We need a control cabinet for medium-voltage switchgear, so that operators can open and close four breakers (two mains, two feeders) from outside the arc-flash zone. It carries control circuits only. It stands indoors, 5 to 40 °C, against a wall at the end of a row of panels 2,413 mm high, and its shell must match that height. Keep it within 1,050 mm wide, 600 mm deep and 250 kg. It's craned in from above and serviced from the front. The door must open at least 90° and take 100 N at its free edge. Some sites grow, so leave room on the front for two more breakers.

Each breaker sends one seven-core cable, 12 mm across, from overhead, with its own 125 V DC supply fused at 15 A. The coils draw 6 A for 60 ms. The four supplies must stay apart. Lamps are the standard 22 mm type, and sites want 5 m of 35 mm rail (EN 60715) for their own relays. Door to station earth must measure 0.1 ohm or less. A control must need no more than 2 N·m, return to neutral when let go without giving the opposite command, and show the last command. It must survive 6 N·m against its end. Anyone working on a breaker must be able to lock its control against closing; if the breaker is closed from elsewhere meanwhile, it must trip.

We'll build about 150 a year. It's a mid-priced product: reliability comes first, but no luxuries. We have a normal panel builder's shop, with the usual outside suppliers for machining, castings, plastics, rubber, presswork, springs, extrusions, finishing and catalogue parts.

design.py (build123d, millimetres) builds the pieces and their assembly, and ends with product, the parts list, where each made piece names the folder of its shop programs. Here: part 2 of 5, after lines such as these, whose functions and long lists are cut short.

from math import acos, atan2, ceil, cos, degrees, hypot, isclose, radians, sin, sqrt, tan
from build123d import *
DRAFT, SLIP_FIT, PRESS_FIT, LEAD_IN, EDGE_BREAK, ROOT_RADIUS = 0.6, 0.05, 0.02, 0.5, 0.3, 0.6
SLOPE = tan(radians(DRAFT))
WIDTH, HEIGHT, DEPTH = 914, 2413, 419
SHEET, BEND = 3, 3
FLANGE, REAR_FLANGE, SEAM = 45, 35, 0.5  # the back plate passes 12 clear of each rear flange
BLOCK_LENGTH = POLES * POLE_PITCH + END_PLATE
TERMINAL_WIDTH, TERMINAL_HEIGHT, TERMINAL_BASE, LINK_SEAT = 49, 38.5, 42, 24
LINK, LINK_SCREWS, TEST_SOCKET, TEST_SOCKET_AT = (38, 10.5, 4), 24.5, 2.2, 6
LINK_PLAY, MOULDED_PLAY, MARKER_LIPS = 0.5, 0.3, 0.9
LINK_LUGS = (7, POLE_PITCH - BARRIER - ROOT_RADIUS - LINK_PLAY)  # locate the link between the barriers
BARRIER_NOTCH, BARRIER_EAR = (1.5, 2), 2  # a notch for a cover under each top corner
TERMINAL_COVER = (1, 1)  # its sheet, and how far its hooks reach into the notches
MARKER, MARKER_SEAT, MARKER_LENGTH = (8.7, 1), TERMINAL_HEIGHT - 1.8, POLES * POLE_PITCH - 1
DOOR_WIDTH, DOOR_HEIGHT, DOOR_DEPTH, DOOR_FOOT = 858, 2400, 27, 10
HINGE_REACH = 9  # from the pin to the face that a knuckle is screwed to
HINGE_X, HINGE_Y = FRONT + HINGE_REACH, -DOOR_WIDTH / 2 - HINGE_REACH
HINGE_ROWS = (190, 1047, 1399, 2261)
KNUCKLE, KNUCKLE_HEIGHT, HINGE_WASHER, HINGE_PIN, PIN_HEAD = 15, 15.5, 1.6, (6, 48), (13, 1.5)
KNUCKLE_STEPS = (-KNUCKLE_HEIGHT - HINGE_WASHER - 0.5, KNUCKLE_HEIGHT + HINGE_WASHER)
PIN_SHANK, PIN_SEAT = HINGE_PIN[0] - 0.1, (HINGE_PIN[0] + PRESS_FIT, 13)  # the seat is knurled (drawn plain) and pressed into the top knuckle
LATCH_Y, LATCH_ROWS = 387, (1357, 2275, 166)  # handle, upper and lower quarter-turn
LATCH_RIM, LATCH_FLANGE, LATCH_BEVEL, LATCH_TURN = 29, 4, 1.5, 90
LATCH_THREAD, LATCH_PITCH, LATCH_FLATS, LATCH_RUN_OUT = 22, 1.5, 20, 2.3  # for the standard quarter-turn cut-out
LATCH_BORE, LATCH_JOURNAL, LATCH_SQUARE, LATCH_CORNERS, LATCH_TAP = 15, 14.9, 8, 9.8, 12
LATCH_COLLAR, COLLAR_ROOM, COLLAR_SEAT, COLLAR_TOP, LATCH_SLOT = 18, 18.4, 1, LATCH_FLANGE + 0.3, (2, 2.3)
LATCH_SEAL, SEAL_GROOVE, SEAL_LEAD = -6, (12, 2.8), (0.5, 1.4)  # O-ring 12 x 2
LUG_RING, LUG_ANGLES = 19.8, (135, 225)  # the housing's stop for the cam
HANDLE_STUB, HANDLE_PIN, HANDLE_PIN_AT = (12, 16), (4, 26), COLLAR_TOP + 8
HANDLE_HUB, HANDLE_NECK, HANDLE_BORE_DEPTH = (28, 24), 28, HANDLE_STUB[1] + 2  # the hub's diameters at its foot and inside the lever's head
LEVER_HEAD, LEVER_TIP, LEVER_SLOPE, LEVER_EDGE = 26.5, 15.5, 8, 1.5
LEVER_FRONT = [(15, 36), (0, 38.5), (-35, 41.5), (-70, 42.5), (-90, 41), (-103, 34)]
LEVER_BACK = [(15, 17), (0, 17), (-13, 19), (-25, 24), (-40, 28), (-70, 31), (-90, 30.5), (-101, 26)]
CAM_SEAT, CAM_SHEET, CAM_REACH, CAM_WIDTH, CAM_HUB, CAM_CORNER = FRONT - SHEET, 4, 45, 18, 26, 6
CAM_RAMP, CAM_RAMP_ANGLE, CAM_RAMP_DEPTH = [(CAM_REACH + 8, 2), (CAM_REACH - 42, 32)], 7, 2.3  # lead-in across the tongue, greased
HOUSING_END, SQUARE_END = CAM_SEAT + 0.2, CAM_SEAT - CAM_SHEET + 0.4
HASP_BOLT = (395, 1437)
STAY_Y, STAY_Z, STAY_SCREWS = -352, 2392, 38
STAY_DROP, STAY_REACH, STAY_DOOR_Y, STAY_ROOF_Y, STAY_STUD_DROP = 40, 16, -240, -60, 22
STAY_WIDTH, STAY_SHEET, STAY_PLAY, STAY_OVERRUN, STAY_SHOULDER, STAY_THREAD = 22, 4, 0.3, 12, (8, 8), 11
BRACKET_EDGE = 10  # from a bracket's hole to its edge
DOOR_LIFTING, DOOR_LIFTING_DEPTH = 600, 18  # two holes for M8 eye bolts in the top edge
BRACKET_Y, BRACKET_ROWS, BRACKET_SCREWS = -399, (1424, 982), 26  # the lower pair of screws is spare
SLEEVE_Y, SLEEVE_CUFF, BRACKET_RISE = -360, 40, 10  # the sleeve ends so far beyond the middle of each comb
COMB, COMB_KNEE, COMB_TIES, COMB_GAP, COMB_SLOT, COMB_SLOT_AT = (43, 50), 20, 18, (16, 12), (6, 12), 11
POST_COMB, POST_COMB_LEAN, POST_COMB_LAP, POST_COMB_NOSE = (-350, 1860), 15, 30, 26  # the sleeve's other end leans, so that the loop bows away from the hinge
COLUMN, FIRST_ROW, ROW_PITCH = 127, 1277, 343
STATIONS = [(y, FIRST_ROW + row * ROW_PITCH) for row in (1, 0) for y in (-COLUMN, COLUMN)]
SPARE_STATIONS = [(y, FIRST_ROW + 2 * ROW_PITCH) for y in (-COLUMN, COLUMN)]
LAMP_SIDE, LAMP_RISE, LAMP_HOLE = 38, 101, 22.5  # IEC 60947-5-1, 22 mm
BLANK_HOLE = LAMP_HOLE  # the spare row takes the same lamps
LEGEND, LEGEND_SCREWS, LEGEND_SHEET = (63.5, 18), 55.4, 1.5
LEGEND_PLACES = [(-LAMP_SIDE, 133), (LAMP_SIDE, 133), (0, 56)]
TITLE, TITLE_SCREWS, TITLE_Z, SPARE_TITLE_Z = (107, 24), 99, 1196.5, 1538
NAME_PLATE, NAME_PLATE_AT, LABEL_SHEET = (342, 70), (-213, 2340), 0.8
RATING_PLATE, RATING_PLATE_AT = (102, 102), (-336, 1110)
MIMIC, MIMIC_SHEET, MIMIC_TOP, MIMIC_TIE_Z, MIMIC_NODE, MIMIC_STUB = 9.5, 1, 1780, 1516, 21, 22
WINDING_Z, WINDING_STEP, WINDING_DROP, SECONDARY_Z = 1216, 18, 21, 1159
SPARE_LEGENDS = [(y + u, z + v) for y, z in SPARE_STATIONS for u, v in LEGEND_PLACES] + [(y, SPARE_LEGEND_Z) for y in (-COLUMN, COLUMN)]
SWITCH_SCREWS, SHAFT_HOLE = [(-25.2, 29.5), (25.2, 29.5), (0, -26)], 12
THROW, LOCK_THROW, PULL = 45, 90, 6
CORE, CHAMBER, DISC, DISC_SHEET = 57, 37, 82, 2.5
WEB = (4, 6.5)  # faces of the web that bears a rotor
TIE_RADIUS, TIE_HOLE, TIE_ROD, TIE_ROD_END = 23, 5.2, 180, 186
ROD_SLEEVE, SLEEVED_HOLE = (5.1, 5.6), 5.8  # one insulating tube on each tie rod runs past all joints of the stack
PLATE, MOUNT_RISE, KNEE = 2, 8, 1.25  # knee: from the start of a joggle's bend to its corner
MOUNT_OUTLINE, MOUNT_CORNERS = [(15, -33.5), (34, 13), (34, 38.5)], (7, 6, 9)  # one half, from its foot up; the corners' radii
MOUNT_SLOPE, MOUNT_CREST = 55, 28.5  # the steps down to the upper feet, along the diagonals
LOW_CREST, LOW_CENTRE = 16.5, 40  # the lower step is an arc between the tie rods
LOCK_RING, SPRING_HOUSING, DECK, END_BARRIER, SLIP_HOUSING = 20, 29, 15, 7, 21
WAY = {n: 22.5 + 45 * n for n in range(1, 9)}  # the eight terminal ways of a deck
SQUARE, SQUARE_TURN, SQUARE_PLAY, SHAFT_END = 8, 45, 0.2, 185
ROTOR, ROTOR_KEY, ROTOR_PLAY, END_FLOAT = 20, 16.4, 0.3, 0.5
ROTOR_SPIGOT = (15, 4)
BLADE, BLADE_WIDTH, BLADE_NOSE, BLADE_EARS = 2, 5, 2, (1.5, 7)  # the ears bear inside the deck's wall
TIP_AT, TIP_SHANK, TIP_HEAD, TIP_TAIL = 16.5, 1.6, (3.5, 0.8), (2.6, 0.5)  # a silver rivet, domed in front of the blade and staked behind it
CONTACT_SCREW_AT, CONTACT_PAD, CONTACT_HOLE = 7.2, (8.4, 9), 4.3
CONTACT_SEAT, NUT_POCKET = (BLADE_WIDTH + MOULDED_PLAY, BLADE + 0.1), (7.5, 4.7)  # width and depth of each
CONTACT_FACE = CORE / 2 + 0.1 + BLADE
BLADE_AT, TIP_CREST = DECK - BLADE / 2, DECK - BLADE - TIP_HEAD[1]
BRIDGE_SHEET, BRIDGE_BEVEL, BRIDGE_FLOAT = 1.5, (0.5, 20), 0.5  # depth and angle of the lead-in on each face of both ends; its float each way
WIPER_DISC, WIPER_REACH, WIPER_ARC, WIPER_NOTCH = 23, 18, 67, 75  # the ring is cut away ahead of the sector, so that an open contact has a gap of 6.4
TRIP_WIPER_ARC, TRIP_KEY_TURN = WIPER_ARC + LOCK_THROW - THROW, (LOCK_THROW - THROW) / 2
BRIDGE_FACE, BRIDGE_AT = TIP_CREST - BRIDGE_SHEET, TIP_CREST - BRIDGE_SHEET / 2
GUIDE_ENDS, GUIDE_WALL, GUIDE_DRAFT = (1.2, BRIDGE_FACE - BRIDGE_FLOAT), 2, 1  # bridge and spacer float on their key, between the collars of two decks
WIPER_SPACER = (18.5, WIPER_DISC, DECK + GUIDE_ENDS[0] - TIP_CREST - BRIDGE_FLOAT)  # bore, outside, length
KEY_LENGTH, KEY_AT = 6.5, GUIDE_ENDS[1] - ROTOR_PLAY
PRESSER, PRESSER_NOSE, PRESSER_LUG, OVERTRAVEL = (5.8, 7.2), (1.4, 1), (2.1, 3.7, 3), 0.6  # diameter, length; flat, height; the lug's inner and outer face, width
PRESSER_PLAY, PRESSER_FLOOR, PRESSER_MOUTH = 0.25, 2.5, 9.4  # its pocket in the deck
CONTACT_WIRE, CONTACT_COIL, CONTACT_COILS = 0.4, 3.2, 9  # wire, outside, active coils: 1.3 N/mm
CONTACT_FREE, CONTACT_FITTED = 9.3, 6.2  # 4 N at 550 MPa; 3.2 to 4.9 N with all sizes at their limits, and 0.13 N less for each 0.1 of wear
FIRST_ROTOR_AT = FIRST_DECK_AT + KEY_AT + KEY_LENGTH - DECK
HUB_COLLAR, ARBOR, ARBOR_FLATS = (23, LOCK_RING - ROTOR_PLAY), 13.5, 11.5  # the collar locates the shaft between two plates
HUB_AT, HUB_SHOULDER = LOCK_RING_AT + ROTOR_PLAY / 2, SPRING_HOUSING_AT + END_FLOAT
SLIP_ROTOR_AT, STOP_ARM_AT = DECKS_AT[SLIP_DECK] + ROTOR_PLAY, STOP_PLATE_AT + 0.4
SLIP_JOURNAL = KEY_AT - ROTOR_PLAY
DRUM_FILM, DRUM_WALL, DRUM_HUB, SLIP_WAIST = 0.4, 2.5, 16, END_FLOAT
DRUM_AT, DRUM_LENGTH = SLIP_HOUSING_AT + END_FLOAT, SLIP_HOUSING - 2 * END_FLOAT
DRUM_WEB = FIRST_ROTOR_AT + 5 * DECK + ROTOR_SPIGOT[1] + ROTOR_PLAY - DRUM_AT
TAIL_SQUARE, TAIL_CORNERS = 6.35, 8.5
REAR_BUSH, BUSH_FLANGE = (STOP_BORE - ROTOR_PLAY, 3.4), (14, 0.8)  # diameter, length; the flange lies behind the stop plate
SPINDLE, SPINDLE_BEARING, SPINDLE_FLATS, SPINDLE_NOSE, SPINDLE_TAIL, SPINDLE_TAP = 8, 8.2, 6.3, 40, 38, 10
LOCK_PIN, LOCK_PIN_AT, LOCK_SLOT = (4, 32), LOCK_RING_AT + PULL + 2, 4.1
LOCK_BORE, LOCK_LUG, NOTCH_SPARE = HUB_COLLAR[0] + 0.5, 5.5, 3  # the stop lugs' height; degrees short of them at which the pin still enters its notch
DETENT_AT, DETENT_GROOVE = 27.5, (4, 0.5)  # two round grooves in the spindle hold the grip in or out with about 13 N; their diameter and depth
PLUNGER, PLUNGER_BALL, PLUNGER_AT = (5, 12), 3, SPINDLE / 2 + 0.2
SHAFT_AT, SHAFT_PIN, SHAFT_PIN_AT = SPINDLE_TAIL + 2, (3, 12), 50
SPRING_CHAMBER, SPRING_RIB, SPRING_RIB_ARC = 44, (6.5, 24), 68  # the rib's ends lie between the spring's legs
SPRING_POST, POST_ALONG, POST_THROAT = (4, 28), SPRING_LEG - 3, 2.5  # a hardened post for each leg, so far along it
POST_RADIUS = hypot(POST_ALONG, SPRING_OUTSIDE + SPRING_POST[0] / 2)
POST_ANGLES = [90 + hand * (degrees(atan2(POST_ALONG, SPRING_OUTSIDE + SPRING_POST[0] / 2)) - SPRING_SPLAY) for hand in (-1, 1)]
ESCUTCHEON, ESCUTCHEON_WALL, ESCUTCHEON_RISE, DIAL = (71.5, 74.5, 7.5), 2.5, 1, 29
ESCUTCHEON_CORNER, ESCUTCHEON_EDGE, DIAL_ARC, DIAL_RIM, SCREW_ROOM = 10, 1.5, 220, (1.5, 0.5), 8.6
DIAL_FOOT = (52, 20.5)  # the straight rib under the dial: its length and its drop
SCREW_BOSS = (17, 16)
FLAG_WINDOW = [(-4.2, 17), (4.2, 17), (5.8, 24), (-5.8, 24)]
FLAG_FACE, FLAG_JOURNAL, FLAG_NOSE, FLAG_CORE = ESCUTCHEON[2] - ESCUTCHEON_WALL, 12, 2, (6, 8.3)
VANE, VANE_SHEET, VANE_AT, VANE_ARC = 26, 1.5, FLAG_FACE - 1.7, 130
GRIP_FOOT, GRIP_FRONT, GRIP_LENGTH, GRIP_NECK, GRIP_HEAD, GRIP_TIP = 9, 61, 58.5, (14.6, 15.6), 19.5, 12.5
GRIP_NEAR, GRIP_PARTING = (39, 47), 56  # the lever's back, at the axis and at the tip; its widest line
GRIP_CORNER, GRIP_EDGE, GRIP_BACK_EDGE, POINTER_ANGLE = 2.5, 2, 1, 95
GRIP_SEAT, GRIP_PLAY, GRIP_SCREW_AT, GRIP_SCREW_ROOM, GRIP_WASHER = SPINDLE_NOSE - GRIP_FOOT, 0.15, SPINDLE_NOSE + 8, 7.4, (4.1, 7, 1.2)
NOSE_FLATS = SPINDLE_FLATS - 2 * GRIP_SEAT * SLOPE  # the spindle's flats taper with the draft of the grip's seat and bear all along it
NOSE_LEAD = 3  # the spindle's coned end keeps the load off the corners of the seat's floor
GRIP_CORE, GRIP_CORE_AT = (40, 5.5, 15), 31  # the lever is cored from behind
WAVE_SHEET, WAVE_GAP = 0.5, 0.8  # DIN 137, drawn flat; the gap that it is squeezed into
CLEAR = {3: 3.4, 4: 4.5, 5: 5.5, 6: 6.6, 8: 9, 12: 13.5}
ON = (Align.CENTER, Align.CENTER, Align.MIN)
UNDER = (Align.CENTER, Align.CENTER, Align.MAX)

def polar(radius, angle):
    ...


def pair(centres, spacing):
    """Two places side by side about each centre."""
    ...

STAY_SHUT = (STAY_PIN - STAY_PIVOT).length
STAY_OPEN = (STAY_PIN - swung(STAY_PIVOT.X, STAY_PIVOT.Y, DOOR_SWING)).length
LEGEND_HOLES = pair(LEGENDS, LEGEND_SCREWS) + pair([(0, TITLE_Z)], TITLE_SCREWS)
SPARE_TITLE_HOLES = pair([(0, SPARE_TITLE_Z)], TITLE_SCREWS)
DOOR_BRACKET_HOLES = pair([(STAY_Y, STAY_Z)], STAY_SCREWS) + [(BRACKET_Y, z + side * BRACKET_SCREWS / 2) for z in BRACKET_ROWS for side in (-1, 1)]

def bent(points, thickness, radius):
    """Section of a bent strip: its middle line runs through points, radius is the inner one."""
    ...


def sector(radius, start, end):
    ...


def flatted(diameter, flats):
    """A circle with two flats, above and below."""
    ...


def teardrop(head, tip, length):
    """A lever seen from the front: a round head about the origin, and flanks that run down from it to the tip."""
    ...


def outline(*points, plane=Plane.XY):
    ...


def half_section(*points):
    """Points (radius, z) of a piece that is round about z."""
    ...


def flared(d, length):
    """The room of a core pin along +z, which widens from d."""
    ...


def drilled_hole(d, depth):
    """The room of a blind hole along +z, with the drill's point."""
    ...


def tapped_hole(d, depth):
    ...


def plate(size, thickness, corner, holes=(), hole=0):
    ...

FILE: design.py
def make_terminal_link():
    with BuildPart() as link:
        add(plate(LINK[:2], LINK[2], 1, pair([(0, 0)], LINK_SCREWS), 4))  # tapped M4
        add(plate(LINK_LUGS, LINK[2], 0.5))
        with Locations((TEST_SOCKET_AT, 0)):
            Hole(TEST_SOCKET / 2)
    return link.part


def make_marker_strip():
    return plate((MARKER[0], MARKER_LENGTH), MARKER[1], 0.5)


def make_terminal_cover():
    """A clear channel along y that lies on a block's barriers; its hooks snap into their notches, and the wires leave under them."""
    sheet, reach = TERMINAL_COVER
    tip, edge = TERMINAL_WIDTH / 2 - reach, TERMINAL_WIDTH / 2 + MOULDED_PLAY + sheet / 2
    hook, top = TERMINAL_HEIGHT - BARRIER_EAR - (MOULDED_PLAY + sheet) / 2, TERMINAL_HEIGHT + sheet / 2
    with BuildPart() as cover:
        section = bent([(tip, hook), (edge, hook), (edge, top), (-edge, top), (-edge, hook), (-tip, hook)], sheet, EDGE_BREAK)
        extrude(Plane.XZ * section, BLOCK_LENGTH / 2 - MOULDED_PLAY, both=True)
    return cover.part


# ======================================================================== Door
def make_door():
    """A pan: its face is z = 0, its edges fold toward -z; y is the height above the floor."""
    middle, zone = DOOR_FOOT + DOOR_HEIGHT / 2, SHEET + BEND

    def pan(size):
        edge = size / 2 - SHEET / 2
        return bent([(-edge, -DOOR_DEPTH), (-edge, -SHEET / 2), (edge, -SHEET / 2), (edge, -DOOR_DEPTH)], SHEET, BEND)

    with BuildPart() as door:
        extrude(Plane.XZ.offset(-middle) * pan(DOOR_WIDTH), DOOR_HEIGHT / 2 - zone, both=True)
        extrude(Pos(0, middle) * (Plane.YZ * pan(DOOR_HEIGHT)), DOOR_WIDTH / 2 - zone, both=True)
        with Locations(*[(u, v, -zone) for u, v in pair([(0, middle)], DOOR_WIDTH - SHEET)]):  # the edges run on to a seam at the corners
            Box(SHEET, DOOR_HEIGHT - 2 * SHEET - SEAM, DOOR_DEPTH - zone, align=UNDER)
        with Locations(*[(0, middle + end * (DOOR_HEIGHT - SHEET) / 2, -zone) for end in (-1, 1)]):
            Box(DOOR_WIDTH - 2 * SHEET - SEAM, SHEET, DOOR_DEPTH - zone, align=UNDER)
        with BuildSketch():
            with Locations(*STATIONS, *SPARE_STATIONS):
                Circle(SHAFT_HOLE / 2)
                with Locations(*SWITCH_SCREWS):
                    Circle(CLEAR[4] / 2)
            with Locations(*pair([(y, z + LAMP_RISE) for y, z in STATIONS], 2 * LAMP_SIDE)):
                Circle(LAMP_HOLE / 2)
            with Locations(*pair([(y, z + LAMP_RISE) for y, z in SPARE_STATIONS], 2 * LAMP_SIDE)):
                Circle(BLANK_HOLE / 2)
            with Locations(*LEGEND_HOLES, *SPARE_TITLE_HOLES, *pair(SPARE_LEGENDS, LEGEND_SCREWS)):
                Circle(3 / 2)  # M3
            with Locations(*DOOR_BRACKET_HOLES):
                Circle(CLEAR[6] / 2)
            with Locations(*[(LATCH_Y, z) for z in LATCH_ROWS]):
                add(flatted(LATCH_THREAD + 0.5, LATCH_FLATS + 0.2))  # quarter-turn cut-out
            with Locations(HASP_BOLT):
                Rectangle(6.8, 6.8)
        extrude(amount=-SHEET, mode=Mode.SUBTRACT)
        with BuildSketch(Plane.YZ.offset(-DOOR_WIDTH / 2)):
            with Locations(*[(z + step, HINGE_X) for z in HINGE_ROWS for step in KNUCKLE_STEPS]):
                Circle(CLEAR[5] / 2)
        extrude(amount=SHEET, mode=Mode.SUBTRACT)
        with BuildSketch(Plane.XZ.offset(-DOOR_FOOT - DOOR_HEIGHT)):
            with Locations(*pair([(0, -DOOR_LIFTING_DEPTH)], DOOR_LIFTING)):
                Circle(CLEAR[8] / 2)
        extrude(amount=SHEET, mode=Mode.SUBTRACT)
    return door.part


def knuckle_outline():
    with BuildSketch() as shape:
        Circle(KNUCKLE / 2)
        Rectangle(HINGE_REACH, KNUCKLE, align=(Align.MIN, Align.CENTER))
    return shape.sketch


def make_hinge_knuckle():
    """The pin runs along z; the face that is screwed down looks toward +x."""
    with BuildPart() as knuckle:
        extrude(knuckle_outline(), KNUCKLE_HEIGHT / 2, both=True)
        Hole(HINGE_PIN[0] / 2)
        chamfer(knuckle.faces().filter_by(Plane.XY).edges(), EDGE_BREAK)
        with Locations(Plane.YZ):
            Cylinder(5 / 2, HINGE_REACH, align=ON, mode=Mode.SUBTRACT)  # M5
    return knuckle.part


# The pin's turned outline from its tip: diameter, z
PIN_PROFILE = [(PIN_SHANK - 2 * LEAD_IN, -HINGE_PIN[1]), (PIN_SHANK, 1.5 - HINGE_PIN[1]), (PIN_SHANK, -PIN_SEAT[1] - 1), (PIN_SEAT[0], -PIN_SEAT[1]), (PIN_SEAT[0], 0), (PIN_HEAD[0], 0)]


def make_hinge_pin():
    with BuildPart() as body:
        revolve(half_section((0, -HINGE_PIN[1]), *[(d / 2, z) for d, z in PIN_PROFILE], (PIN_HEAD[0] / 2, PIN_HEAD[1]), (0, PIN_HEAD[1])), Axis.Z)
        chamfer(body.edges().sort_by(Axis.Z)[-1], LEAD_IN)
    return body.part


def stay_angle(screws_at):
    """An angle screwed to the face z = 0, with the stay's pivot in its lower leg at x = 0."""
    low, end = -STAY_DROP + SHEET / 2, STAY_SCREWS / 2 + BRACKET_EDGE
    with BuildPart() as bracket:
        angle = bent([(BRACKET_EDGE, SHEET / 2), (low, SHEET / 2), (low, STAY_REACH + BRACKET_EDGE - 1)], SHEET, BEND)
        extrude(Plane.YZ.offset(-end) * angle, screws_at + 2 * end, dir=(1, 0, 0))
        with Locations(*pair([(screws_at, 0)], STAY_SCREWS)):
            Hole(CLEAR[6] / 2)
        with Locations(Location((0, low, STAY_REACH), (90, 0, 0))):
            Cylinder(CLEAR[6] / 2, SHEET, mode=Mode.SUBTRACT)
    return bracket.part


def make_stay_bracket():
    return stay_angle(0)


def make_door_stay_bracket():
    """Reaches from its screws to two weld studs, so that the stay pulls well away from the hinge."""
    with BuildPart() as bracket:
        add(stay_angle(STAY_DOOR_Y - STAY_Y))
        with Locations(*pair([(0, -STAY_STUD_DROP)], STAY_SCREWS)):
            Hole(CLEAR[8] / 2)  # clears the stud's flange
    return bracket.part


def make_stay():
    """Pivots on the door; the far end of its slot stops the door's swing."""
    slot = STAY_SHOULDER[0] + STAY_PLAY
    start, end = STAY_SHUT - STAY_OVERRUN, STAY_OPEN - STAY_PLAY / 2
    with BuildPart() as stay:
        with BuildSketch():
            with Locations((end / 2, 0)):
                SlotCenterToCenter(end, STAY_WIDTH)
            Circle(slot / 2, mode=Mode.SUBTRACT)
            with Locations(((start + end) / 2, 0)):
                SlotCenterToCenter(end - start, slot, mode=Mode.SUBTRACT)
        extrude(amount=STAY_SHEET)
    return stay.part


def joggle(start, end, rise):
    """Section of a strip that steps down by rise at 45 degrees; the step begins at start, the strip ends at end."""
    knee = start + KNEE
    return bent([(start - 1, rise + PLATE / 2), (knee, rise + PLATE / 2), (knee + rise, PLATE / 2), (end, PLATE / 2)], PLATE, PLATE)


def make_harness_bracket():
    """Its comb stands off the door under the harness, at the origin; its foot lies toward +x."""
    foot, rise, root = SLEEVE_Y - BRACKET_Y, BRACKET_RISE - PLATE, COMB_KNEE - 1
    with BuildPart() as bracket:
        extrude(Plane.XZ * joggle(COMB_KNEE, foot + BRACKET_EDGE, rise), COMB[1] / 2, both=True)
        with BuildSketch(Plane.XY.offset(rise)):
            with Locations((root - COMB[0] / 2, 0)):
                Rectangle(*COMB)
            for size, at in ((COMB_GAP, root - COMB[0] + COMB_GAP[0] / 2), (COMB_SLOT, COMB_SLOT_AT)):
                with Locations((at, COMB_TIES / 2), (at, -COMB_TIES / 2)):
                    Rectangle(*size, mode=Mode.SUBTRACT)
        extrude(amount=PLATE)
        with Locations((foot, BRACKET_SCREWS / 2), (foot, -BRACKET_SCREWS / 2)):
            Hole(CLEAR[6] / 2)
    return bracket.part


def make_post_bracket():
    """Welded behind the hinge post, which lies toward +x. Its comb, at the origin, holds the harness or the bond well inside the door's opening."""
    post_edge = POST_COMB[0] + WIDTH / 2 - FLANGE
    with BuildPart() as bracket:
        with BuildSketch():
            with Locations((-POST_COMB_NOSE, 0)):
                RectangleRounded(POST_COMB_NOSE + post_edge + POST_COMB_LAP, COMB[1], 2 * SHEET, align=(Align.MIN, Align.CENTER))
            with Locations(Rot(0, 0, -POST_COMB_LEAN)):
                with GridLocations(2 * COMB_SLOT_AT, COMB_TIES, 2, 2):
                    RectangleRounded(*COMB_SLOT, 1, mode=Mode.SUBTRACT)
        extrude(amount=PLATE)
    return bracket.part


def make_latch_housing():
    """A flange, a threaded barrel with two flats, and a lug that ends the cam's turn."""
    with BuildPart() as housing:
        Cylinder(LATCH_RIM / 2, LATCH_FLANGE, align=ON)
        chamfer(housing.edges().sort_by(Axis.Z)[-1], LATCH_BEVEL)
        Cylinder(LATCH_THREAD / 2, -HOUSING_END, align=UNDER)
        chamfer(housing.edges().sort_by(Axis.Z)[0], (LATCH_THREAD - LUG_RING) / 2)
        extrude(Plane.XY.offset(HOUSING_END) * sector(LUG_RING / 2, *LUG_ANGLES), CAM_SHEET, dir=(0, 0, -1))
        with Locations((0, LATCH_FLATS), (0, -LATCH_FLATS)):
            Box(LATCH_THREAD, LATCH_FLATS, -HOUSING_END, align=UNDER, mode=Mode.SUBTRACT)
        with Locations((0, 0, LATCH_FLANGE)):
            CounterBoreHole(LATCH_BORE / 2, COLLAR_ROOM / 2, LATCH_FLANGE - COLLAR_SEAT)
        with Locations((0, 0, COLLAR_SEAT)):
            Cone(LATCH_BORE / 2, LATCH_BORE / 2 + SEAL_LEAD[0], SEAL_LEAD[1], align=UNDER, mode=Mode.SUBTRACT)
    return housing.part


# The spindle's turned outline from its square to the collar: diameter, z
LATCH_PROFILE = [(LATCH_CORNERS, SQUARE_END), (LATCH_CORNERS, CAM_SEAT), (LATCH_JOURNAL - 1, CAM_SEAT), (LATCH_JOURNAL, CAM_SEAT + 1.5),
                 (LATCH_JOURNAL, COLLAR_SEAT), (LATCH_COLLAR, COLLAR_SEAT), (LATCH_COLLAR, COLLAR_TOP)]


def latch_spindle():
    """Collar, journal with the seal's groove, and the square for the cam, tapped M5."""
    with BuildPart() as spindle:
        revolve(half_section((0, SQUARE_END), *[(d / 2, z) for d, z in LATCH_PROFILE], (0, COLLAR_TOP)), Axis.Z)
        with Locations((0, 0, LATCH_SEAL - SEAL_GROOVE[1] / 2)):
            add(tube(SEAL_GROOVE[0], LATCH_COLLAR, SEAL_GROOVE[1]), mode=Mode.SUBTRACT)
        with Locations((0, 0, CAM_SEAT)):
            with PolarLocations(LATCH_SQUARE, 4):
                Box(LATCH_SQUARE, LATCH_CORNERS, CAM_SHEET, align=UNDER, mode=Mode.SUBTRACT)
        with Locations((0, 0, SQUARE_END)):
            add(tapped_hole(5, LATCH_TAP), mode=Mode.SUBTRACT)
    return spindle.part


def make_handle_spindle():
    with BuildPart() as spindle:
        add(latch_spindle())
        with Locations((0, 0, COLLAR_TOP)):
            Cylinder((HANDLE_STUB[0] - SLIP_FIT) / 2, HANDLE_STUB[1], align=ON)
        chamfer(spindle.edges().sort_by(Axis.Z)[-1], LEAD_IN)
        with Locations(Location((0, 0, HANDLE_PIN_AT), (0, 90, 0))):
            Hole(HANDLE_PIN[0] / 2)
    return spindle.part


def make_latch_insert():
    with BuildPart() as insert:
        add(latch_spindle())
        chamfer(insert.edges().sort_by(Axis.Z)[-1], EDGE_BREAK)
        with Locations((0, 0, COLLAR_TOP)):
            Box(LATCH_SLOT[0], 2 * LATCH_COLLAR, LATCH_SLOT[1], align=UNDER, mode=Mode.SUBTRACT)  # screwdriver slot
    return insert.part


def lever_side(aside):
    """The lever's side view, so far beside its ridges; faces and tip fall away from them, so that the pattern draws from the plane x = 0."""
    fall = aside * tan(radians(LEVER_SLOPE))
    front, back = [[(y + fall / 2, z + way * fall) for y, z in ridge] for ridge, way in ((LEVER_FRONT, -1), (LEVER_BACK, 1))]
    with BuildSketch(Plane.YZ.offset(aside)) as view:
        with BuildLine():
            Spline(*front)
            Line(front[-1], back[-1])
            Spline(*back)
            Line(back[0], front[0])
        make_face()
    return view.sketch


def handle_casting():
    length = 1 - LEVER_FRONT[-1][0]
    with BuildPart() as casting:
        loft([lever_side(0), lever_side(HANDLE_HUB[0] / 2)], ruled=True)
        mirror(about=Plane.YZ)
        extrude(teardrop(LEVER_HEAD, LEVER_TIP, length), length, dir=(0, 0, 1), mode=Mode.INTERSECT)
        fillet(casting.edges().filter_by(GeomType.BSPLINE).filter_by(lambda edge: abs(edge.center().X) > LEVER_TIP / 3), LEVER_EDGE)
        with Locations((0, 0, COLLAR_TOP)):
            Cone(HANDLE_HUB[0] / 2, HANDLE_HUB[1] / 2, HANDLE_NECK - COLLAR_TOP, align=ON)
    return casting.part

def make_door_handle():
    with BuildPart() as handle:
        add(handle_casting())
        with Locations((0, 0, COLLAR_TOP)):
            add(drilled_hole(HANDLE_STUB[0], HANDLE_BORE_DEPTH), mode=Mode.SUBTRACT)
        with Locations(Location((0, 0, HANDLE_PIN_AT), (0, 90, 0))):
            Hole(HANDLE_PIN[0] / 2)
    return handle.part


def cam_blank():
    with BuildSketch() as drive:
        Rectangle(LATCH_SQUARE + SQUARE_PLAY, LATCH_SQUARE + SQUARE_PLAY)
        Circle(LATCH_CORNERS / 2 + SQUARE_PLAY, mode=Mode.INTERSECT)
    with BuildPart() as cam:
        with BuildSketch() as blank:
            Rectangle(CAM_REACH, CAM_WIDTH, align=(Align.MIN, Align.CENTER))
            fillet(blank.vertices().group_by(Axis.X)[-1], CAM_CORNER)
            Circle(CAM_HUB / 2)
            add(sector(CAM_HUB / 2 + 1, LUG_ANGLES[0], LUG_ANGLES[1] + LATCH_TURN), mode=Mode.SUBTRACT)
            Circle(LATCH_BORE / 2 - 0.2)
            add(drive.sketch, mode=Mode.SUBTRACT)
        extrude(amount=-CAM_SHEET)
    return cam.part


def make_latch_cam():
    start, end = [Vector(*spot, -CAM_RAMP_DEPTH) for spot in CAM_RAMP]
    with BuildPart() as cam:
        add(cam_blank())
        split(bisect_by=Plane(Location(Plane(start, x_dir=end - start)) * Rot(CAM_RAMP_ANGLE, 0, 0)), keep=Keep.BOTTOM)
    return cam.part


# ======================================================================== Plates and mimic bus
def make_legend_plate():
    return plate(LEGEND, LEGEND_SHEET, 0.5, pair([(0, 0)], LEGEND_SCREWS), CLEAR[3])


def make_title_plate():
    return plate(TITLE, LEGEND_SHEET, 0.5, pair([(0, 0)], TITLE_SCREWS), CLEAR[3])


def make_name_plate():
    return plate(NAME_PLATE, LABEL_SHEET, 5)


def make_rating_plate():
    return plate(RATING_PLATE, LABEL_SHEET, 2)


LEGEND_TOP = LEGEND_PLACES[2][1] + LEGEND[1] / 2 + 0.2
ESCUTCHEON_FOOT = -ESCUTCHEON[1] / 2 + 0.8
SOURCE_RUN = (STATIONS[0][1] + LEGEND_TOP, MIMIC_TOP)
MAIN_RUN = (MIMIC_TIE_Z + MIMIC_STUB, STATIONS[0][1] + ESCUTCHEON_FOOT)
FEEDER_RUN = (FIRST_ROW + LEGEND_TOP, MIMIC_TIE_Z - MIMIC_STUB)


def mimic_strip(start, end):
    with BuildPart() as strip:
        Box(MIMIC, end - start - 0.4, MIMIC_SHEET, align=ON)
    return strip.part


def make_mimic_source():
    return mimic_strip(*SOURCE_RUN)


def make_mimic_main():
    return mimic_strip(*MAIN_RUN)


def make_mimic_feeder():
    return mimic_strip(*FEEDER_RUN)


def make_mimic_bus():
    return mimic_strip(MIMIC_STUB - COLUMN, COLUMN - MIMIC_STUB)


def make_mimic_node():
    with BuildPart() as node:
        with BuildSketch():
            Circle(MIMIC_NODE / 2)
            Rectangle(MIMIC, 2 * MIMIC_STUB)
            Rectangle(MIMIC_STUB, MIMIC, align=(Align.MIN, Align.CENTER))
        extrude(amount=MIMIC_SHEET)
    return node.part


def zigzag():
    """The symbol of a winding; its middle crest is at the origin."""
    half, cut = 5.4, (2.7, 2.3)
    line = [(k * WINDING_STEP, -WINDING_DROP * (k % 2)) for k in range(-3, 4)]
    end = 4 * WINDING_STEP
    return outline((-end - cut[0], -cut[1]), *[(u, v - half) for u, v in line], (end + cut[0], -cut[1]),
                   (end - cut[0], cut[1]), *[(u, v + half) for u, v in line[::-1]], (-end + cut[0], cut[1]))


def make_mimic_winding():
    with BuildPart() as winding:
        with BuildSketch():
            add(zigzag())
            Rectangle(MIMIC, FIRST_ROW + ESCUTCHEON_FOOT - WINDING_Z, align=(Align.CENTER, Align.MIN))
        extrude(amount=MIMIC_SHEET)
    return winding.part


def make_mimic_secondary():
    with BuildPart() as winding:
        extrude(zigzag(), MIMIC_SHEET, dir=(0, 0, 1))
    return winding.part


# ======================================================================== Control switch, in front of the door (z outward)
def make_grip():
    """A pistol grip whose head runs up into a pointer."""
    parting, head = Plane.XY.offset(GRIP_PARTING), GRIP_HEAD / 2
    u, v = polar(head, POINTER_ANGLE / 2)
    with BuildPart() as grip:
        with BuildSketch(parting) as lever:
            add(teardrop(GRIP_HEAD, GRIP_TIP, GRIP_LENGTH))
            add(outline((0, 0), (u, v), (0, head / sin(radians(POINTER_ANGLE / 2))), (-u, v)))
            tip, *_, pointer = lever.vertices().group_by(Axis.Y)
            fillet(tip + pointer, GRIP_CORNER)
        extrude(amount=GRIP_PARTING - GRIP_NEAR[0] + GRIP_CORNER, taper=1.5)
        mirror(about=parting, mode=Mode.REPLACE)
        extrude(lever.sketch, GRIP_FRONT - GRIP_PARTING, taper=3)
        split(bisect_by=Plane((0, 0, GRIP_NEAR[0]), z_dir=(0, GRIP_NEAR[1] - GRIP_NEAR[0], GRIP_LENGTH)))
        fillet(grip.faces().sort_by(Axis.Z)[0].edges(), GRIP_BACK_EDGE)
        fillet(grip.faces().sort_by(Axis.Z)[-1].edges(), GRIP_EDGE)
        with Locations((0, 0, GRIP_FOOT)):
            Cone(GRIP_NECK[0] / 2, GRIP_NECK[1] / 2, GRIP_NEAR[1] - GRIP_FOOT, align=ON)
        with BuildSketch(Plane.XY.offset(GRIP_NEAR[0])):
            with Locations((0, -GRIP_CORE_AT)):
                SlotOverall(*GRIP_CORE[:2], rotation=90)
        extrude(amount=GRIP_CORE[2], taper=2, mode=Mode.SUBTRACT)
        extrude(Plane.XY.offset(SPINDLE_NOSE) * flatted(SPINDLE + GRIP_PLAY, NOSE_FLATS + GRIP_PLAY), -GRIP_SEAT, taper=-DRAFT, mode=Mode.SUBTRACT)
        with Locations((0, 0, GRIP_SCREW_AT)):
            add(flared(GRIP_SCREW_ROOM, GRIP_FRONT - GRIP_SCREW_AT), mode=Mode.SUBTRACT)
            add(flared(CLEAR[4], GRIP_SCREW_AT - SPINDLE_NOSE), rotation=(180, 0, 0), mode=Mode.SUBTRACT)
    return grip.part


def make_escutcheon():
    width, height, thickness = ESCUTCHEON
    with BuildPart() as dial:
        with BuildSketch():
            with Locations((0, ESCUTCHEON_RISE)):
                RectangleRounded(width, height, ESCUTCHEON_CORNER)
        extrude(amount=thickness, taper=2)
        fillet(dial.edges().group_by(Axis.Z)[-1], ESCUTCHEON_EDGE)
        with BuildSketch() as room:  # for the flag, between the screws' bosses
            with Locations((0, ESCUTCHEON_RISE)):
                Rectangle(width - 2 * ESCUTCHEON_WALL, height - 2 * ESCUTCHEON_WALL)
            chamfer(room.vertices().group_by(Axis.Y)[0], 4.5)
            with Locations(*SWITCH_SCREWS):
                Rectangle(*SCREW_BOSS, mode=Mode.SUBTRACT)
            fillet(room.vertices(), 3)
        extrude(amount=FLAG_FACE, taper=2, mode=Mode.SUBTRACT)
        with BuildSketch(Plane.XY.offset(thickness)):  # rim of the dial
            add(sector(DIAL, 90 - DIAL_ARC / 2, 90 + DIAL_ARC / 2))
            Circle(DIAL - DIAL_RIM[0], mode=Mode.SUBTRACT)
            with Locations((0, -DIAL_FOOT[1])):
                Rectangle(DIAL_FOOT[0], DIAL_RIM[0])
        extrude(amount=DIAL_RIM[1])
        extrude(outline(*FLAG_WINDOW), thickness, dir=(0, 0, 1), mode=Mode.SUBTRACT)
        with Locations((0, 0, thickness)):
            Hole((FLAG_JOURNAL + ROTOR_PLAY) / 2)
        with Locations(*[Location((*spot, FLAG_FACE), (180, 0, 0)) for spot in SWITCH_SCREWS]):
            Cylinder(SCREW_ROOM / 2, ESCUTCHEON_WALL, align=UNDER, mode=Mode.SUBTRACT)
            add(flared(CLEAR[4], FLAG_FACE), mode=Mode.SUBTRACT)
    return dial.part


def make_flag():
    """As it stands after a trip. The spindle's flats have one throw of lost motion in its hub; a bowed washer keeps it where it is left."""
    foot, top, (inner, outer) = WAVE_GAP, FLAG_FACE + FLAG_NOSE, FLAG_CORE
    with BuildPart() as flag:
        with BuildSketch(Plane.XZ) as hub:
            add(outline((0, foot), (inner, foot), (inner + 0.2, VANE_AT), (outer - 0.2, VANE_AT), (outer, foot), (ROTOR / 2, foot),
                        (ROTOR / 2, FLAG_FACE), (FLAG_JOURNAL / 2, FLAG_FACE), (FLAG_JOURNAL / 2, top), (0, top)))
            fillet(hub.vertices().group_by(Axis.Y)[1], ROOT_RADIUS)
        revolve(axis=Axis.Z)
        extrude(Plane.XY.offset(VANE_AT) * sector(VANE, 90 - VANE_ARC / 2, 90 + VANE_ARC / 2), VANE_SHEET, dir=(0, 0, 1))
        fillet(flag.edges().filter_by(GeomType.CIRCLE).filter_by(lambda arc: abs(arc.radius - ROTOR / 2) + abs(arc.center().Z - VANE_AT) < 0.01), ROOT_RADIUS)
        with BuildSketch(Plane.XY.offset(VANE_AT)) as bore:
            for turn in (0, THROW):
                add(flatted(SPINDLE + 2 * SQUARE_PLAY, SPINDLE_FLATS + SQUARE_PLAY), rotation=turn)
        for end in (foot, top):
            extrude(bore.sketch, end - VANE_AT, taper=-DRAFT, mode=Mode.SUBTRACT)
    return flag.part


# ======================================================================== Control switch, behind the door (z inward)
TIE_RODS = [polar(TIE_RADIUS, 45 + 90 * k) for k in range(4)]


def above_step(skin, crest, reach, direction):
    """Section of the room above a skin of the mounting plate, from its table out to a foot."""
    high = MOUNT_RISE + skin
    top = crest + (skin - PLATE / 2) * tan(radians(MOUNT_SLOPE / 2))
    root = top + MOUNT_RISE / tan(radians(MOUNT_SLOPE))
    with BuildSketch(Plane.XZ.rotated((0, 0, direction))) as section:
        add(outline((0, high), (top, high), (root, skin), (reach, skin), (reach, DISC), (0, DISC)))
        for corner, radius in (((top, high), PLATE + skin), ((root, skin), 2 * PLATE - skin)):
            fillet(section.vertices().sort_by_distance(corner)[0], radius)
    return section.sketch


def below_skin(skin, size):
    """A block up to the mounting plate's underside (skin 0) or its top (skin PLATE)."""
    with BuildPart() as block:
        with Locations((0, 0, MOUNT_RISE + skin)):
            Box(size, size, size / 2, align=UNDER)
        for direction in (45, 135):
            extrude(above_step(skin, MOUNT_CREST, size, direction), size, both=True, mode=Mode.SUBTRACT)
        revolve(above_step(skin, LOW_CREST, LOW_CENTRE, 270), Axis((0, -LOW_CENTRE, 0), (0, 0, 1)), mode=Mode.SUBTRACT)
    return block.part


def mounting_plate_outline():
    with BuildSketch() as shape:
        add(outline(*MOUNT_OUTLINE, *[(-u, v) for u, v in MOUNT_OUTLINE[::-1]]))
        for (_, height), radius in zip(MOUNT_OUTLINE, MOUNT_CORNERS):
            fillet(shape.vertices().filter_by(lambda corner: isclose(corner.Y, height)), radius)
    return shape.sketch


def make_mounting_plate():
    """A pressed table for the stack, on three feet. The door is left bare under them, which earths the switch's frame and shaft."""
    with BuildPart() as mount:
        extrude(mounting_plate_outline(), 2 * MOUNT_RISE, both=True)
        add(below_skin(PLATE, DISC), mode=Mode.INTERSECT)
        add(below_skin(0, DISC), mode=Mode.SUBTRACT)
        with Locations(*SWITCH_SCREWS):
            Hole(4 / 2)  # M4
        with Locations(*TIE_RODS):
            Hole(5 / 2)  # M5
        Hole(SPINDLE_BEARING / 2)
    return mount.part


def ring(length, waist, slope=SLOPE, chamber=CHAMBER):
    """A length of the stack's wall, with the tie rods' holes; in all its bores the mould's halves meet at waist."""
    inner, outer = chamber / 2, CORE / 2
    with BuildPart() as wall:
        revolve(half_section((inner, waist), (inner + waist * SLOPE, 0), (outer, 0), (outer - length * SLOPE, length), (inner + (length - waist) * slope, length)), Axis.Z)
        with Locations(*[(*spot, waist) for spot in TIE_RODS]):
            add(flared(SLEEVED_HOLE, length - waist), mode=Mode.SUBTRACT)
            add(flared(SLEEVED_HOLE, waist), rotation=(180, 0, 0), mode=Mode.SUBTRACT)
    return wall.part


LOCK_WEB = PULL - ROTOR_PLAY


def make_lock_ring():
    """Two lugs stop the lock pin in the close and lock positions. The web bars its pull, save at the two notches that it faces in the lock position."""
    free = 180 - THROW - LOCK_THROW
    with BuildPart() as lock:
        add(ring(LOCK_RING, LOCK_WEB))
        Cylinder(CHAMBER / 2 + 1, LOCK_WEB, align=ON)
        with BuildSketch():
            Circle(LOCK_BORE / 2)
            for turn in (0, NOTCH_SPARE):
                RectangleRounded(LOCK_PIN[0] + MOULDED_PLAY, LOCK_PIN[1] + 3, 1, rotation=turn)
        extrude(amount=LOCK_WEB, taper=DRAFT, mode=Mode.SUBTRACT)
        with BuildSketch(Plane.XY.offset(LOCK_WEB)):
            with PolarLocations(LOCK_PIN[0] / 2 / sin(radians(free / 2)), 2, THROW + free / 2):
                add(sector(CHAMBER, -free / 2, free / 2))
            Circle(CHAMBER / 2 + 1, mode=Mode.INTERSECT)
            Circle(LOCK_BORE / 2 + MOULDED_PLAY, mode=Mode.SUBTRACT)
        extrude(amount=LOCK_LUG, taper=DRAFT)
    return lock.part


def make_bearing_plate():
    with BuildPart() as bearing:
        Cylinder(CORE / 2, PLATE, align=ON)
        Hole((ROTOR + ROTOR_PLAY) / 2)
        with Locations(*TIE_RODS):
            Hole(SLEEVED_HOLE / 2)
    return bearing.part


def make_spring_housing():
    """Its rib holds the two posts that the spring's crossed legs rest on."""
    rib_face, rib_length = Plane.XY.offset(SPRING_RIB[0]), SPRING_RIB[1] - SPRING_RIB[0]
    with BuildPart() as housing:
        add(ring(SPRING_HOUSING, SPRING_RIB[0], chamber=SPRING_CHAMBER))
        with BuildSketch(rib_face):
            add(sector(SPRING_CHAMBER / 2 + 1, 90 - SPRING_RIB_ARC / 2, 90 + SPRING_RIB_ARC / 2))
            Circle(POST_RADIUS - SPRING_POST[0] / 2, mode=Mode.SUBTRACT)
        extrude(amount=rib_length, taper=DRAFT)
        with Locations(*[(*polar(POST_RADIUS, angle), SPRING_RIB[0]) for angle in POST_ANGLES]):
            add(flared(SPRING_POST[0] + SLIP_FIT, rib_length), mode=Mode.SUBTRACT)
        for angle in POST_ANGLES:
            with BuildSketch(rib_face):
                Rectangle(2 * POST_RADIUS, POST_THROAT, rotation=angle)
            extrude(amount=rib_length, taper=-DRAFT, mode=Mode.SUBTRACT)
    return housing.part


def make_slip_housing():
    """Its bore is one cone, which the damper drum runs in."""
    return ring(SLIP_HOUSING, SLIP_WAIST)


def make_damper_drum():
    """A rim on a web and a hub. It keeps the return spring from throwing the shaft through the centre on to the opposite contact."""
    front, web = CHAMBER / 2 - DRUM_FILM, DRUM_WEB + DRUM_WALL
    inside, hub, draw = front - DRUM_WALL, DRUM_HUB / 2, (DRUM_LENGTH - web) * tan(radians(GUIDE_DRAFT))
    with BuildPart() as drum:
        with BuildSketch(Plane.XZ) as section:
            add(outline((0, DRUM_WEB), (inside, DRUM_WEB), (inside + DRUM_WEB * tan(radians(GUIDE_DRAFT)), 0), (front, 0), (front + DRUM_LENGTH * SLOPE, DRUM_LENGTH),
                        (inside + draw, DRUM_LENGTH), (inside, web), (hub, web), (hub - draw, DRUM_LENGTH), (0, DRUM_LENGTH)))
            fillet(section.vertices().filter_by(lambda corner: corner.X > 1 and 1 < corner.Y < DRUM_LENGTH - 1), ROOT_RADIUS)
        revolve(axis=Axis.Z)
        extrude(Plane.XY.offset(DRUM_WEB) * square_hole(), DRUM_LENGTH - DRUM_WEB, taper=-DRAFT, mode=Mode.SUBTRACT)
    return drum.part


def barrier_ring(length, guide_end):
    """A ring with the barrier disc outside. Inside, a web carries a collar that bears the rotor and guides the bridges with its ends."""
    bore, outside = (ROTOR + ROTOR_PLAY) / 2, (ROTOR + ROTOR_PLAY) / 2 + GUIDE_WALL
    slope = tan(radians(GUIDE_DRAFT))
    front, rear = (WEB[0] - GUIDE_ENDS[0]) * slope, (guide_end - WEB[0]) * slope
    with BuildPart() as barrier:
        add(ring(length, WEB[0], slope))
        add(tube(CORE - 2, DISC, DISC_SHEET))
        with Locations((0, 0, WEB[0])):
            add(tube(bore + outside, CHAMBER + 2, WEB[1] - WEB[0]))
        revolve(half_section((bore, WEB[0]), (bore + front, GUIDE_ENDS[0]), (outside - front, GUIDE_ENDS[0]), (outside, WEB[0]), (outside - rear, guide_end), (bore + rear, guide_end)), Axis.Z)
    return barrier.part


def presser_outline(play=0):
    """Round, with a rib toward +x that carries the lug and keeps it in line."""
    _, reach, width = PRESSER_LUG
    with BuildSketch() as shape:
        Circle((PRESSER[0] + play) / 2)
        Rectangle(reach + play / 2, width + play, align=(Align.MIN, Align.CENTER))
    return shape.sketch


def make_deck():
    floor = DECK - CONTACT_SEAT[1]
    with BuildPart() as deck:
        add(barrier_ring(DECK, GUIDE_ENDS[1]))
        with Locations((0, 0, GUIDE_ENDS[0])):
            add(tube(ROTOR + GUIDE_WALL, CHAMBER + 2, PRESSER_MOUTH - GUIDE_ENDS[0]))
        with BuildSketch(Plane.XY.offset(PRESSER_FLOOR)):  # pockets of the pressers
            with PolarLocations(TIP_AT, len(WAY), WAY[1]):
                add(presser_outline(PRESSER_PLAY))
        extrude(amount=DECK - PRESSER_FLOOR, taper=-DRAFT, mode=Mode.SUBTRACT)
        with BuildSketch(Plane.XY.offset(floor)):  # seats of the contacts
            with PolarLocations((CORE + CHAMBER) / 4, len(WAY), WAY[1]):
                Rectangle((CORE - CHAMBER) / 2 + BLADE, CONTACT_SEAT[0])
        extrude(amount=CONTACT_SEAT[1], mode=Mode.SUBTRACT)
        with BuildSketch(Plane.XY.offset(DECK)):  # pockets that keep the terminals' nuts from turning
            with PolarLocations(CORE / 2, len(WAY), WAY[1]):
                Rectangle(2 * NUT_POCKET[1], NUT_POCKET[0])
        extrude(amount=DISC_SHEET - DECK, taper=DRAFT, mode=Mode.SUBTRACT)
    return deck.part


def make_end_barrier():
    return barrier_ring(END_BARRIER, WEB[1])


def contact_blank():
    """Drawn on the deck's axis, lying along +x: a blade inside the wall, a leg with a pad outside."""
    leg = CONTACT_FACE - BLADE / 2
    with BuildPart() as contact:
        extrude(Plane.XZ * bent([(TIP_AT, BLADE_AT), (leg, BLADE_AT), (leg, CONTACT_SCREW_AT + 3)], BLADE, 0.8 * BLADE), BLADE_WIDTH / 2, both=True)
        with BuildSketch(Plane.XY.offset(DECK)):
            with Locations((TIP_AT, 0)):
                RectangleRounded(2 * BLADE_NOSE, BLADE_WIDTH, 1.5)
                Rectangle(*BLADE_EARS, align=(Align.MIN, Align.CENTER))
        extrude(amount=-BLADE)
        with BuildSketch(Plane((CONTACT_FACE, 0, CONTACT_SCREW_AT), x_dir=(0, 0, 1), z_dir=(-1, 0, 0))):
            RectangleRounded(*CONTACT_PAD, 1)
        extrude(amount=BLADE)
    return contact.part


def make_fixed_contact():
    with BuildPart() as contact:
        add(contact_blank())
        with Locations((TIP_AT, 0, BLADE_AT)):
            Hole(TIP_SHANK / 2)
        with Locations(Location((CONTACT_FACE, 0, CONTACT_SCREW_AT), (0, 90, 0))):
            Hole(CONTACT_HOLE / 2, BLADE)
    return contact.part


def rotor_key(play=0, turn=0):
    with BuildSketch() as key:
        RegularPolygon((ROTOR_KEY + play) / 2, 8, major_radius=False, rotation=22.5 + turn)
    return key.sketch


def bridge_ends(arc):
    """The two radial edges of a bridge, each running so that the metal lies on its left."""
    return [(polar(WIPER_REACH + 1, arc / 2), polar(ROTOR_KEY / 2 - 1, arc / 2)), (polar(WIPER_DISC / 2 + 1, -arc / 2), polar(WIPER_REACH + 1, -arc / 2))]


def bridge_blank(arc, key_turn=0):
    """An open ring on the rotor's key, with a sector toward +x that reaches the contacts; the end toward +y leads."""
    with BuildPart() as bridge:
        with BuildSketch():
            Circle(WIPER_DISC / 2)
            add(sector(WIPER_REACH, -arc / 2, arc / 2))
            add(sector(WIPER_REACH + 1, arc / 2, arc / 2 + WIPER_NOTCH), mode=Mode.SUBTRACT)
            add(rotor_key(ROTOR_PLAY, key_turn), mode=Mode.SUBTRACT)
        extrude(amount=BRIDGE_SHEET / 2, both=True)
    return bridge.part


def bevelled_bridge(arc, key_turn=0):
    """The only metal that moves between the contacts: it makes, carries and breaks. Both faces are alike, so it is turned over for a deck that makes the other way."""
    depth, angle = BRIDGE_BEVEL
    land, run = BRIDGE_SHEET / 2 - depth, depth / tan(radians(angle))
    with BuildPart() as bridge:
        add(bridge_blank(arc, key_turn))
        for start, end in bridge_ends(arc):
            along = Vector(end) - Vector(start)
            with BuildSketch(Plane(start, x_dir=along.rotate(Axis.Z, 90), z_dir=along)):
                for face in (-1, 1):
                    add(outline(*[(0, face * land), (run, face * BRIDGE_SHEET / 2), (0, face * BRIDGE_SHEET / 2)][::face]))
            extrude(amount=along.length, dir=along, mode=Mode.SUBTRACT)
    return bridge.part


def make_wiper_bridge():
    return bevelled_bridge(WIPER_ARC)


def make_trip_wiper_bridge():
    """Long enough to keep the trip contact made from the trip position to the lock position."""
    return bevelled_bridge(TRIP_WIPER_ARC, TRIP_KEY_TURN)


def make_wiper_spacer():
    return tube(*WIPER_SPACER)


def make_contact_presser():
    """A cup over its spring, with a coned nose that the bridge lifts; z = 0 is its rim."""
    (across, length), (flat, nose), (inner, outer, width) = PRESSER, PRESSER_NOSE, PRESSER_LUG
    eaves = Plane.XY.offset(length - nose)
    with BuildPart() as presser:
        extrude(presser_outline(), length - nose, taper=-DRAFT)
        with Locations(eaves):
            Cone(across / 2, flat / 2, nose, align=ON)
        with BuildSketch(eaves):
            with Locations((inner, 0)):
                Rectangle(outer - inner, width, align=(Align.MIN, Align.CENTER))
        extrude(amount=nose + BRIDGE_SHEET + TIP_HEAD[1] - OVERTRAVEL, taper=DRAFT)
        with Locations(Location((0, 0, length + PRESSER_FLOOR + CONTACT_FITTED - BRIDGE_FACE), (180, 0, 0))):
            add(flared(CONTACT_COIL + 3 * SLIP_FIT, length), mode=Mode.SUBTRACT)
    return presser.part


def make_contact_spring():
    return tube(CONTACT_COIL - 2 * CONTACT_WIRE, CONTACT_COIL, CONTACT_FITTED)


def rotor(journal, spigot, bore):
    """A journal, a key for the wiper and a spigot, of these lengths; the bore is closest to the shaft at the key's shoulder."""
    shoulder = Plane.XY.offset(journal)
    with BuildPart() as body:
        Cone(ROTOR / 2 - journal * SLOPE, ROTOR / 2, journal, align=ON)
        extrude(shoulder * rotor_key(), KEY_LENGTH, taper=DRAFT)
        with Locations(shoulder.offset(KEY_LENGTH)):
            Cone(ROTOR_SPIGOT[0] / 2, ROTOR_SPIGOT[0] / 2 - spigot * SLOPE, spigot, align=ON)
        for reach in (-journal, KEY_LENGTH + spigot):
            extrude(shoulder * bore, reach, taper=-DRAFT, mode=Mode.SUBTRACT)
    return body.part


def square_hole(square=SQUARE):
    with BuildSketch() as hole:
        Rectangle(square + SQUARE_PLAY, square + SQUARE_PLAY, rotation=SQUARE_TURN)
    return hole.sketch


def make_rotor():
    """A socket in its journal takes the spigot of the rotor before it."""
    across, depth = [size + ROTOR_PLAY for size in ROTOR_SPIGOT]
    with BuildPart() as body:
        add(rotor(DECK - KEY_LENGTH, ROTOR_SPIGOT[1], square_hole()))
        with Locations(Location((0, 0, depth), (180, 0, 0))):
            add(flared(across, depth), mode=Mode.SUBTRACT)
    return body.part


def make_slip_rotor():
    """As it stands after a trip. The square has one throw of lost motion in its bore."""
    corner, tooth = (SQUARE + SQUARE_PLAY) / sqrt(2), (SQUARE + SQUARE_PLAY) / 2 / cos(radians(THROW / 2))
    with BuildSketch() as bore:
        with BuildLine():
            for angle in range(0, 360, 90):
                CenterArc((0, 0), corner, angle - THROW, THROW)
                Polyline(polar(corner, angle), polar(tooth, angle + (90 - THROW) / 2), polar(corner, angle + 90 - THROW))
        make_face()
    return rotor(SLIP_JOURNAL, STOP_ARM_AT - ROTOR_PLAY - SLIP_ROTOR_AT - SLIP_JOURNAL - KEY_LENGTH, bore.sketch)


def make_spindle():
    """Carries the grip and slides in the drive hub; z = 0 is the door's face."""
    with BuildPart() as spindle:
        with Locations((0, 0, -SPINDLE_NOSE)):
            Cylinder((SPINDLE - SLIP_FIT) / 2, SPINDLE_NOSE + SPINDLE_TAIL, align=ON)
        nose = spindle.faces().sort_by(Axis.Z)[0]
        chamfer(nose.edges(), LEAD_IN, NOSE_LEAD, reference=nose)
        chamfer(spindle.faces().sort_by(Axis.Z)[-1].edges(), LEAD_IN)
        with BuildSketch(Plane.YZ):
            add(outline((NOSE_FLATS / 2, -SPINDLE_NOSE), (SPINDLE, -SPINDLE_NOSE), (SPINDLE, PULL), (SPINDLE_FLATS / 2, PULL), (SPINDLE_FLATS / 2, -GRIP_FOOT)))
            mirror(about=Plane.YZ)
        extrude(amount=SPINDLE, both=True, mode=Mode.SUBTRACT)
        with Locations((0, 0, -SPINDLE_NOSE)):
            add(tapped_hole(4, SPINDLE_TAP), mode=Mode.SUBTRACT)
        with Locations(Location((0, 0, LOCK_PIN_AT), (0, 90, 0))):
            Hole((LOCK_PIN[0] - PRESS_FIT) / 2)
        with Locations((0, 0, DETENT_AT), (0, 0, DETENT_AT + PULL)):
            Torus((SPINDLE - SLIP_FIT + DETENT_GROOVE[0]) / 2 - DETENT_GROOVE[1], DETENT_GROOVE[0] / 2, mode=Mode.SUBTRACT)
    return spindle.part


# The hub's turned outline from its rear end: diameter, z
HUB_PROFILE = [(ARBOR - 2 * EDGE_BREAK, FIRST_ROTOR_AT), (ARBOR, FIRST_ROTOR_AT - EDGE_BREAK), (ARBOR, HUB_SHOULDER), (ROTOR - 2 * EDGE_BREAK, HUB_SHOULDER), (ROTOR, HUB_SHOULDER - EDGE_BREAK),
               (ROTOR, HUB_AT + HUB_COLLAR[1]), (HUB_COLLAR[0], HUB_AT + HUB_COLLAR[1])]

def make_drive_hub():
    """Pinned to the shaft; the lock pin drives it by a slot, and its flats take the spring's driver along. z = 0 is the door's face."""
    with BuildPart() as hub:
        revolve(half_section((0, FIRST_ROTOR_AT), *[(d / 2, z) for d, z in HUB_PROFILE], (HUB_COLLAR[0] / 2, HUB_AT), (0, HUB_AT)), Axis.Z)
        with Locations(Location((0, 0, HUB_AT), (180, 0, 0))):
            CounterSinkHole(SPINDLE / 2, SPINDLE / 2 + LEAD_IN, counter_sink_angle=90)
        with Locations((0, ARBOR_FLATS, HUB_SHOULDER), (0, -ARBOR_FLATS, HUB_SHOULDER)):
            Box(ARBOR, ARBOR_FLATS, FIRST_ROTOR_AT - HUB_SHOULDER, align=ON, mode=Mode.SUBTRACT)
        with Locations((0, 0, LOCK_PIN_AT + LOCK_PIN[0] / 2)):
            Box(2 * ROTOR, LOCK_SLOT, LOCK_RING, align=UNDER, mode=Mode.SUBTRACT)
        with Locations(Location((0, 0, SHAFT_PIN_AT), (0, 90, 0))):
            Hole(SHAFT_PIN[0] / 2)
        with Locations(Location((0, 0, DETENT_AT), (-90, 0, 0))):
            Cylinder(PLUNGER[0] / 2, HUB_COLLAR[0], align=ON, mode=Mode.SUBTRACT)  # M5
    return hub.part


def make_shaft():
    """Square bar with a turned end for the hub and a smaller square for the stop arm and the rear bush; z = 0 is the door's face."""
    with BuildPart() as shaft:
        with Locations((0, 0, FIRST_ROTOR_AT)):
            Cylinder((SPINDLE - SLIP_FIT) / 2, FIRST_ROTOR_AT - SHAFT_AT, align=UNDER)
            Box(SQUARE, SQUARE, STOP_ARM_AT - FIRST_ROTOR_AT, align=ON)
        chamfer(shaft.edges().sort_by(Axis.Z)[0], LEAD_IN)
        with BuildSketch(Plane.XY.offset(STOP_ARM_AT)):
            Rectangle(TAIL_SQUARE, TAIL_SQUARE)
            Circle(TAIL_CORNERS / 2, mode=Mode.INTERSECT)
        extrude(amount=SHAFT_END - STOP_ARM_AT)
        with Locations(Plane((0, 0, SHAFT_PIN_AT), z_dir=polar(1, -SQUARE_TURN))):
            Hole(SHAFT_PIN[0] / 2)
    return shaft.part


def make_rear_bush():
    """Turns with the shaft in the stop plate, and keeps the stop arm on its square."""
    with BuildPart() as bush:
        for d, length in (REAR_BUSH, BUSH_FLANGE):
            Cylinder(d / 2, length, align=ON)
        chamfer(bush.edges().sort_by(Axis.Z)[-1], EDGE_BREAK)
        Box(TAIL_SQUARE + SQUARE_PLAY, TAIL_SQUARE + SQUARE_PLAY, REAR_BUSH[1], align=ON, mode=Mode.SUBTRACT)
    return bush.part
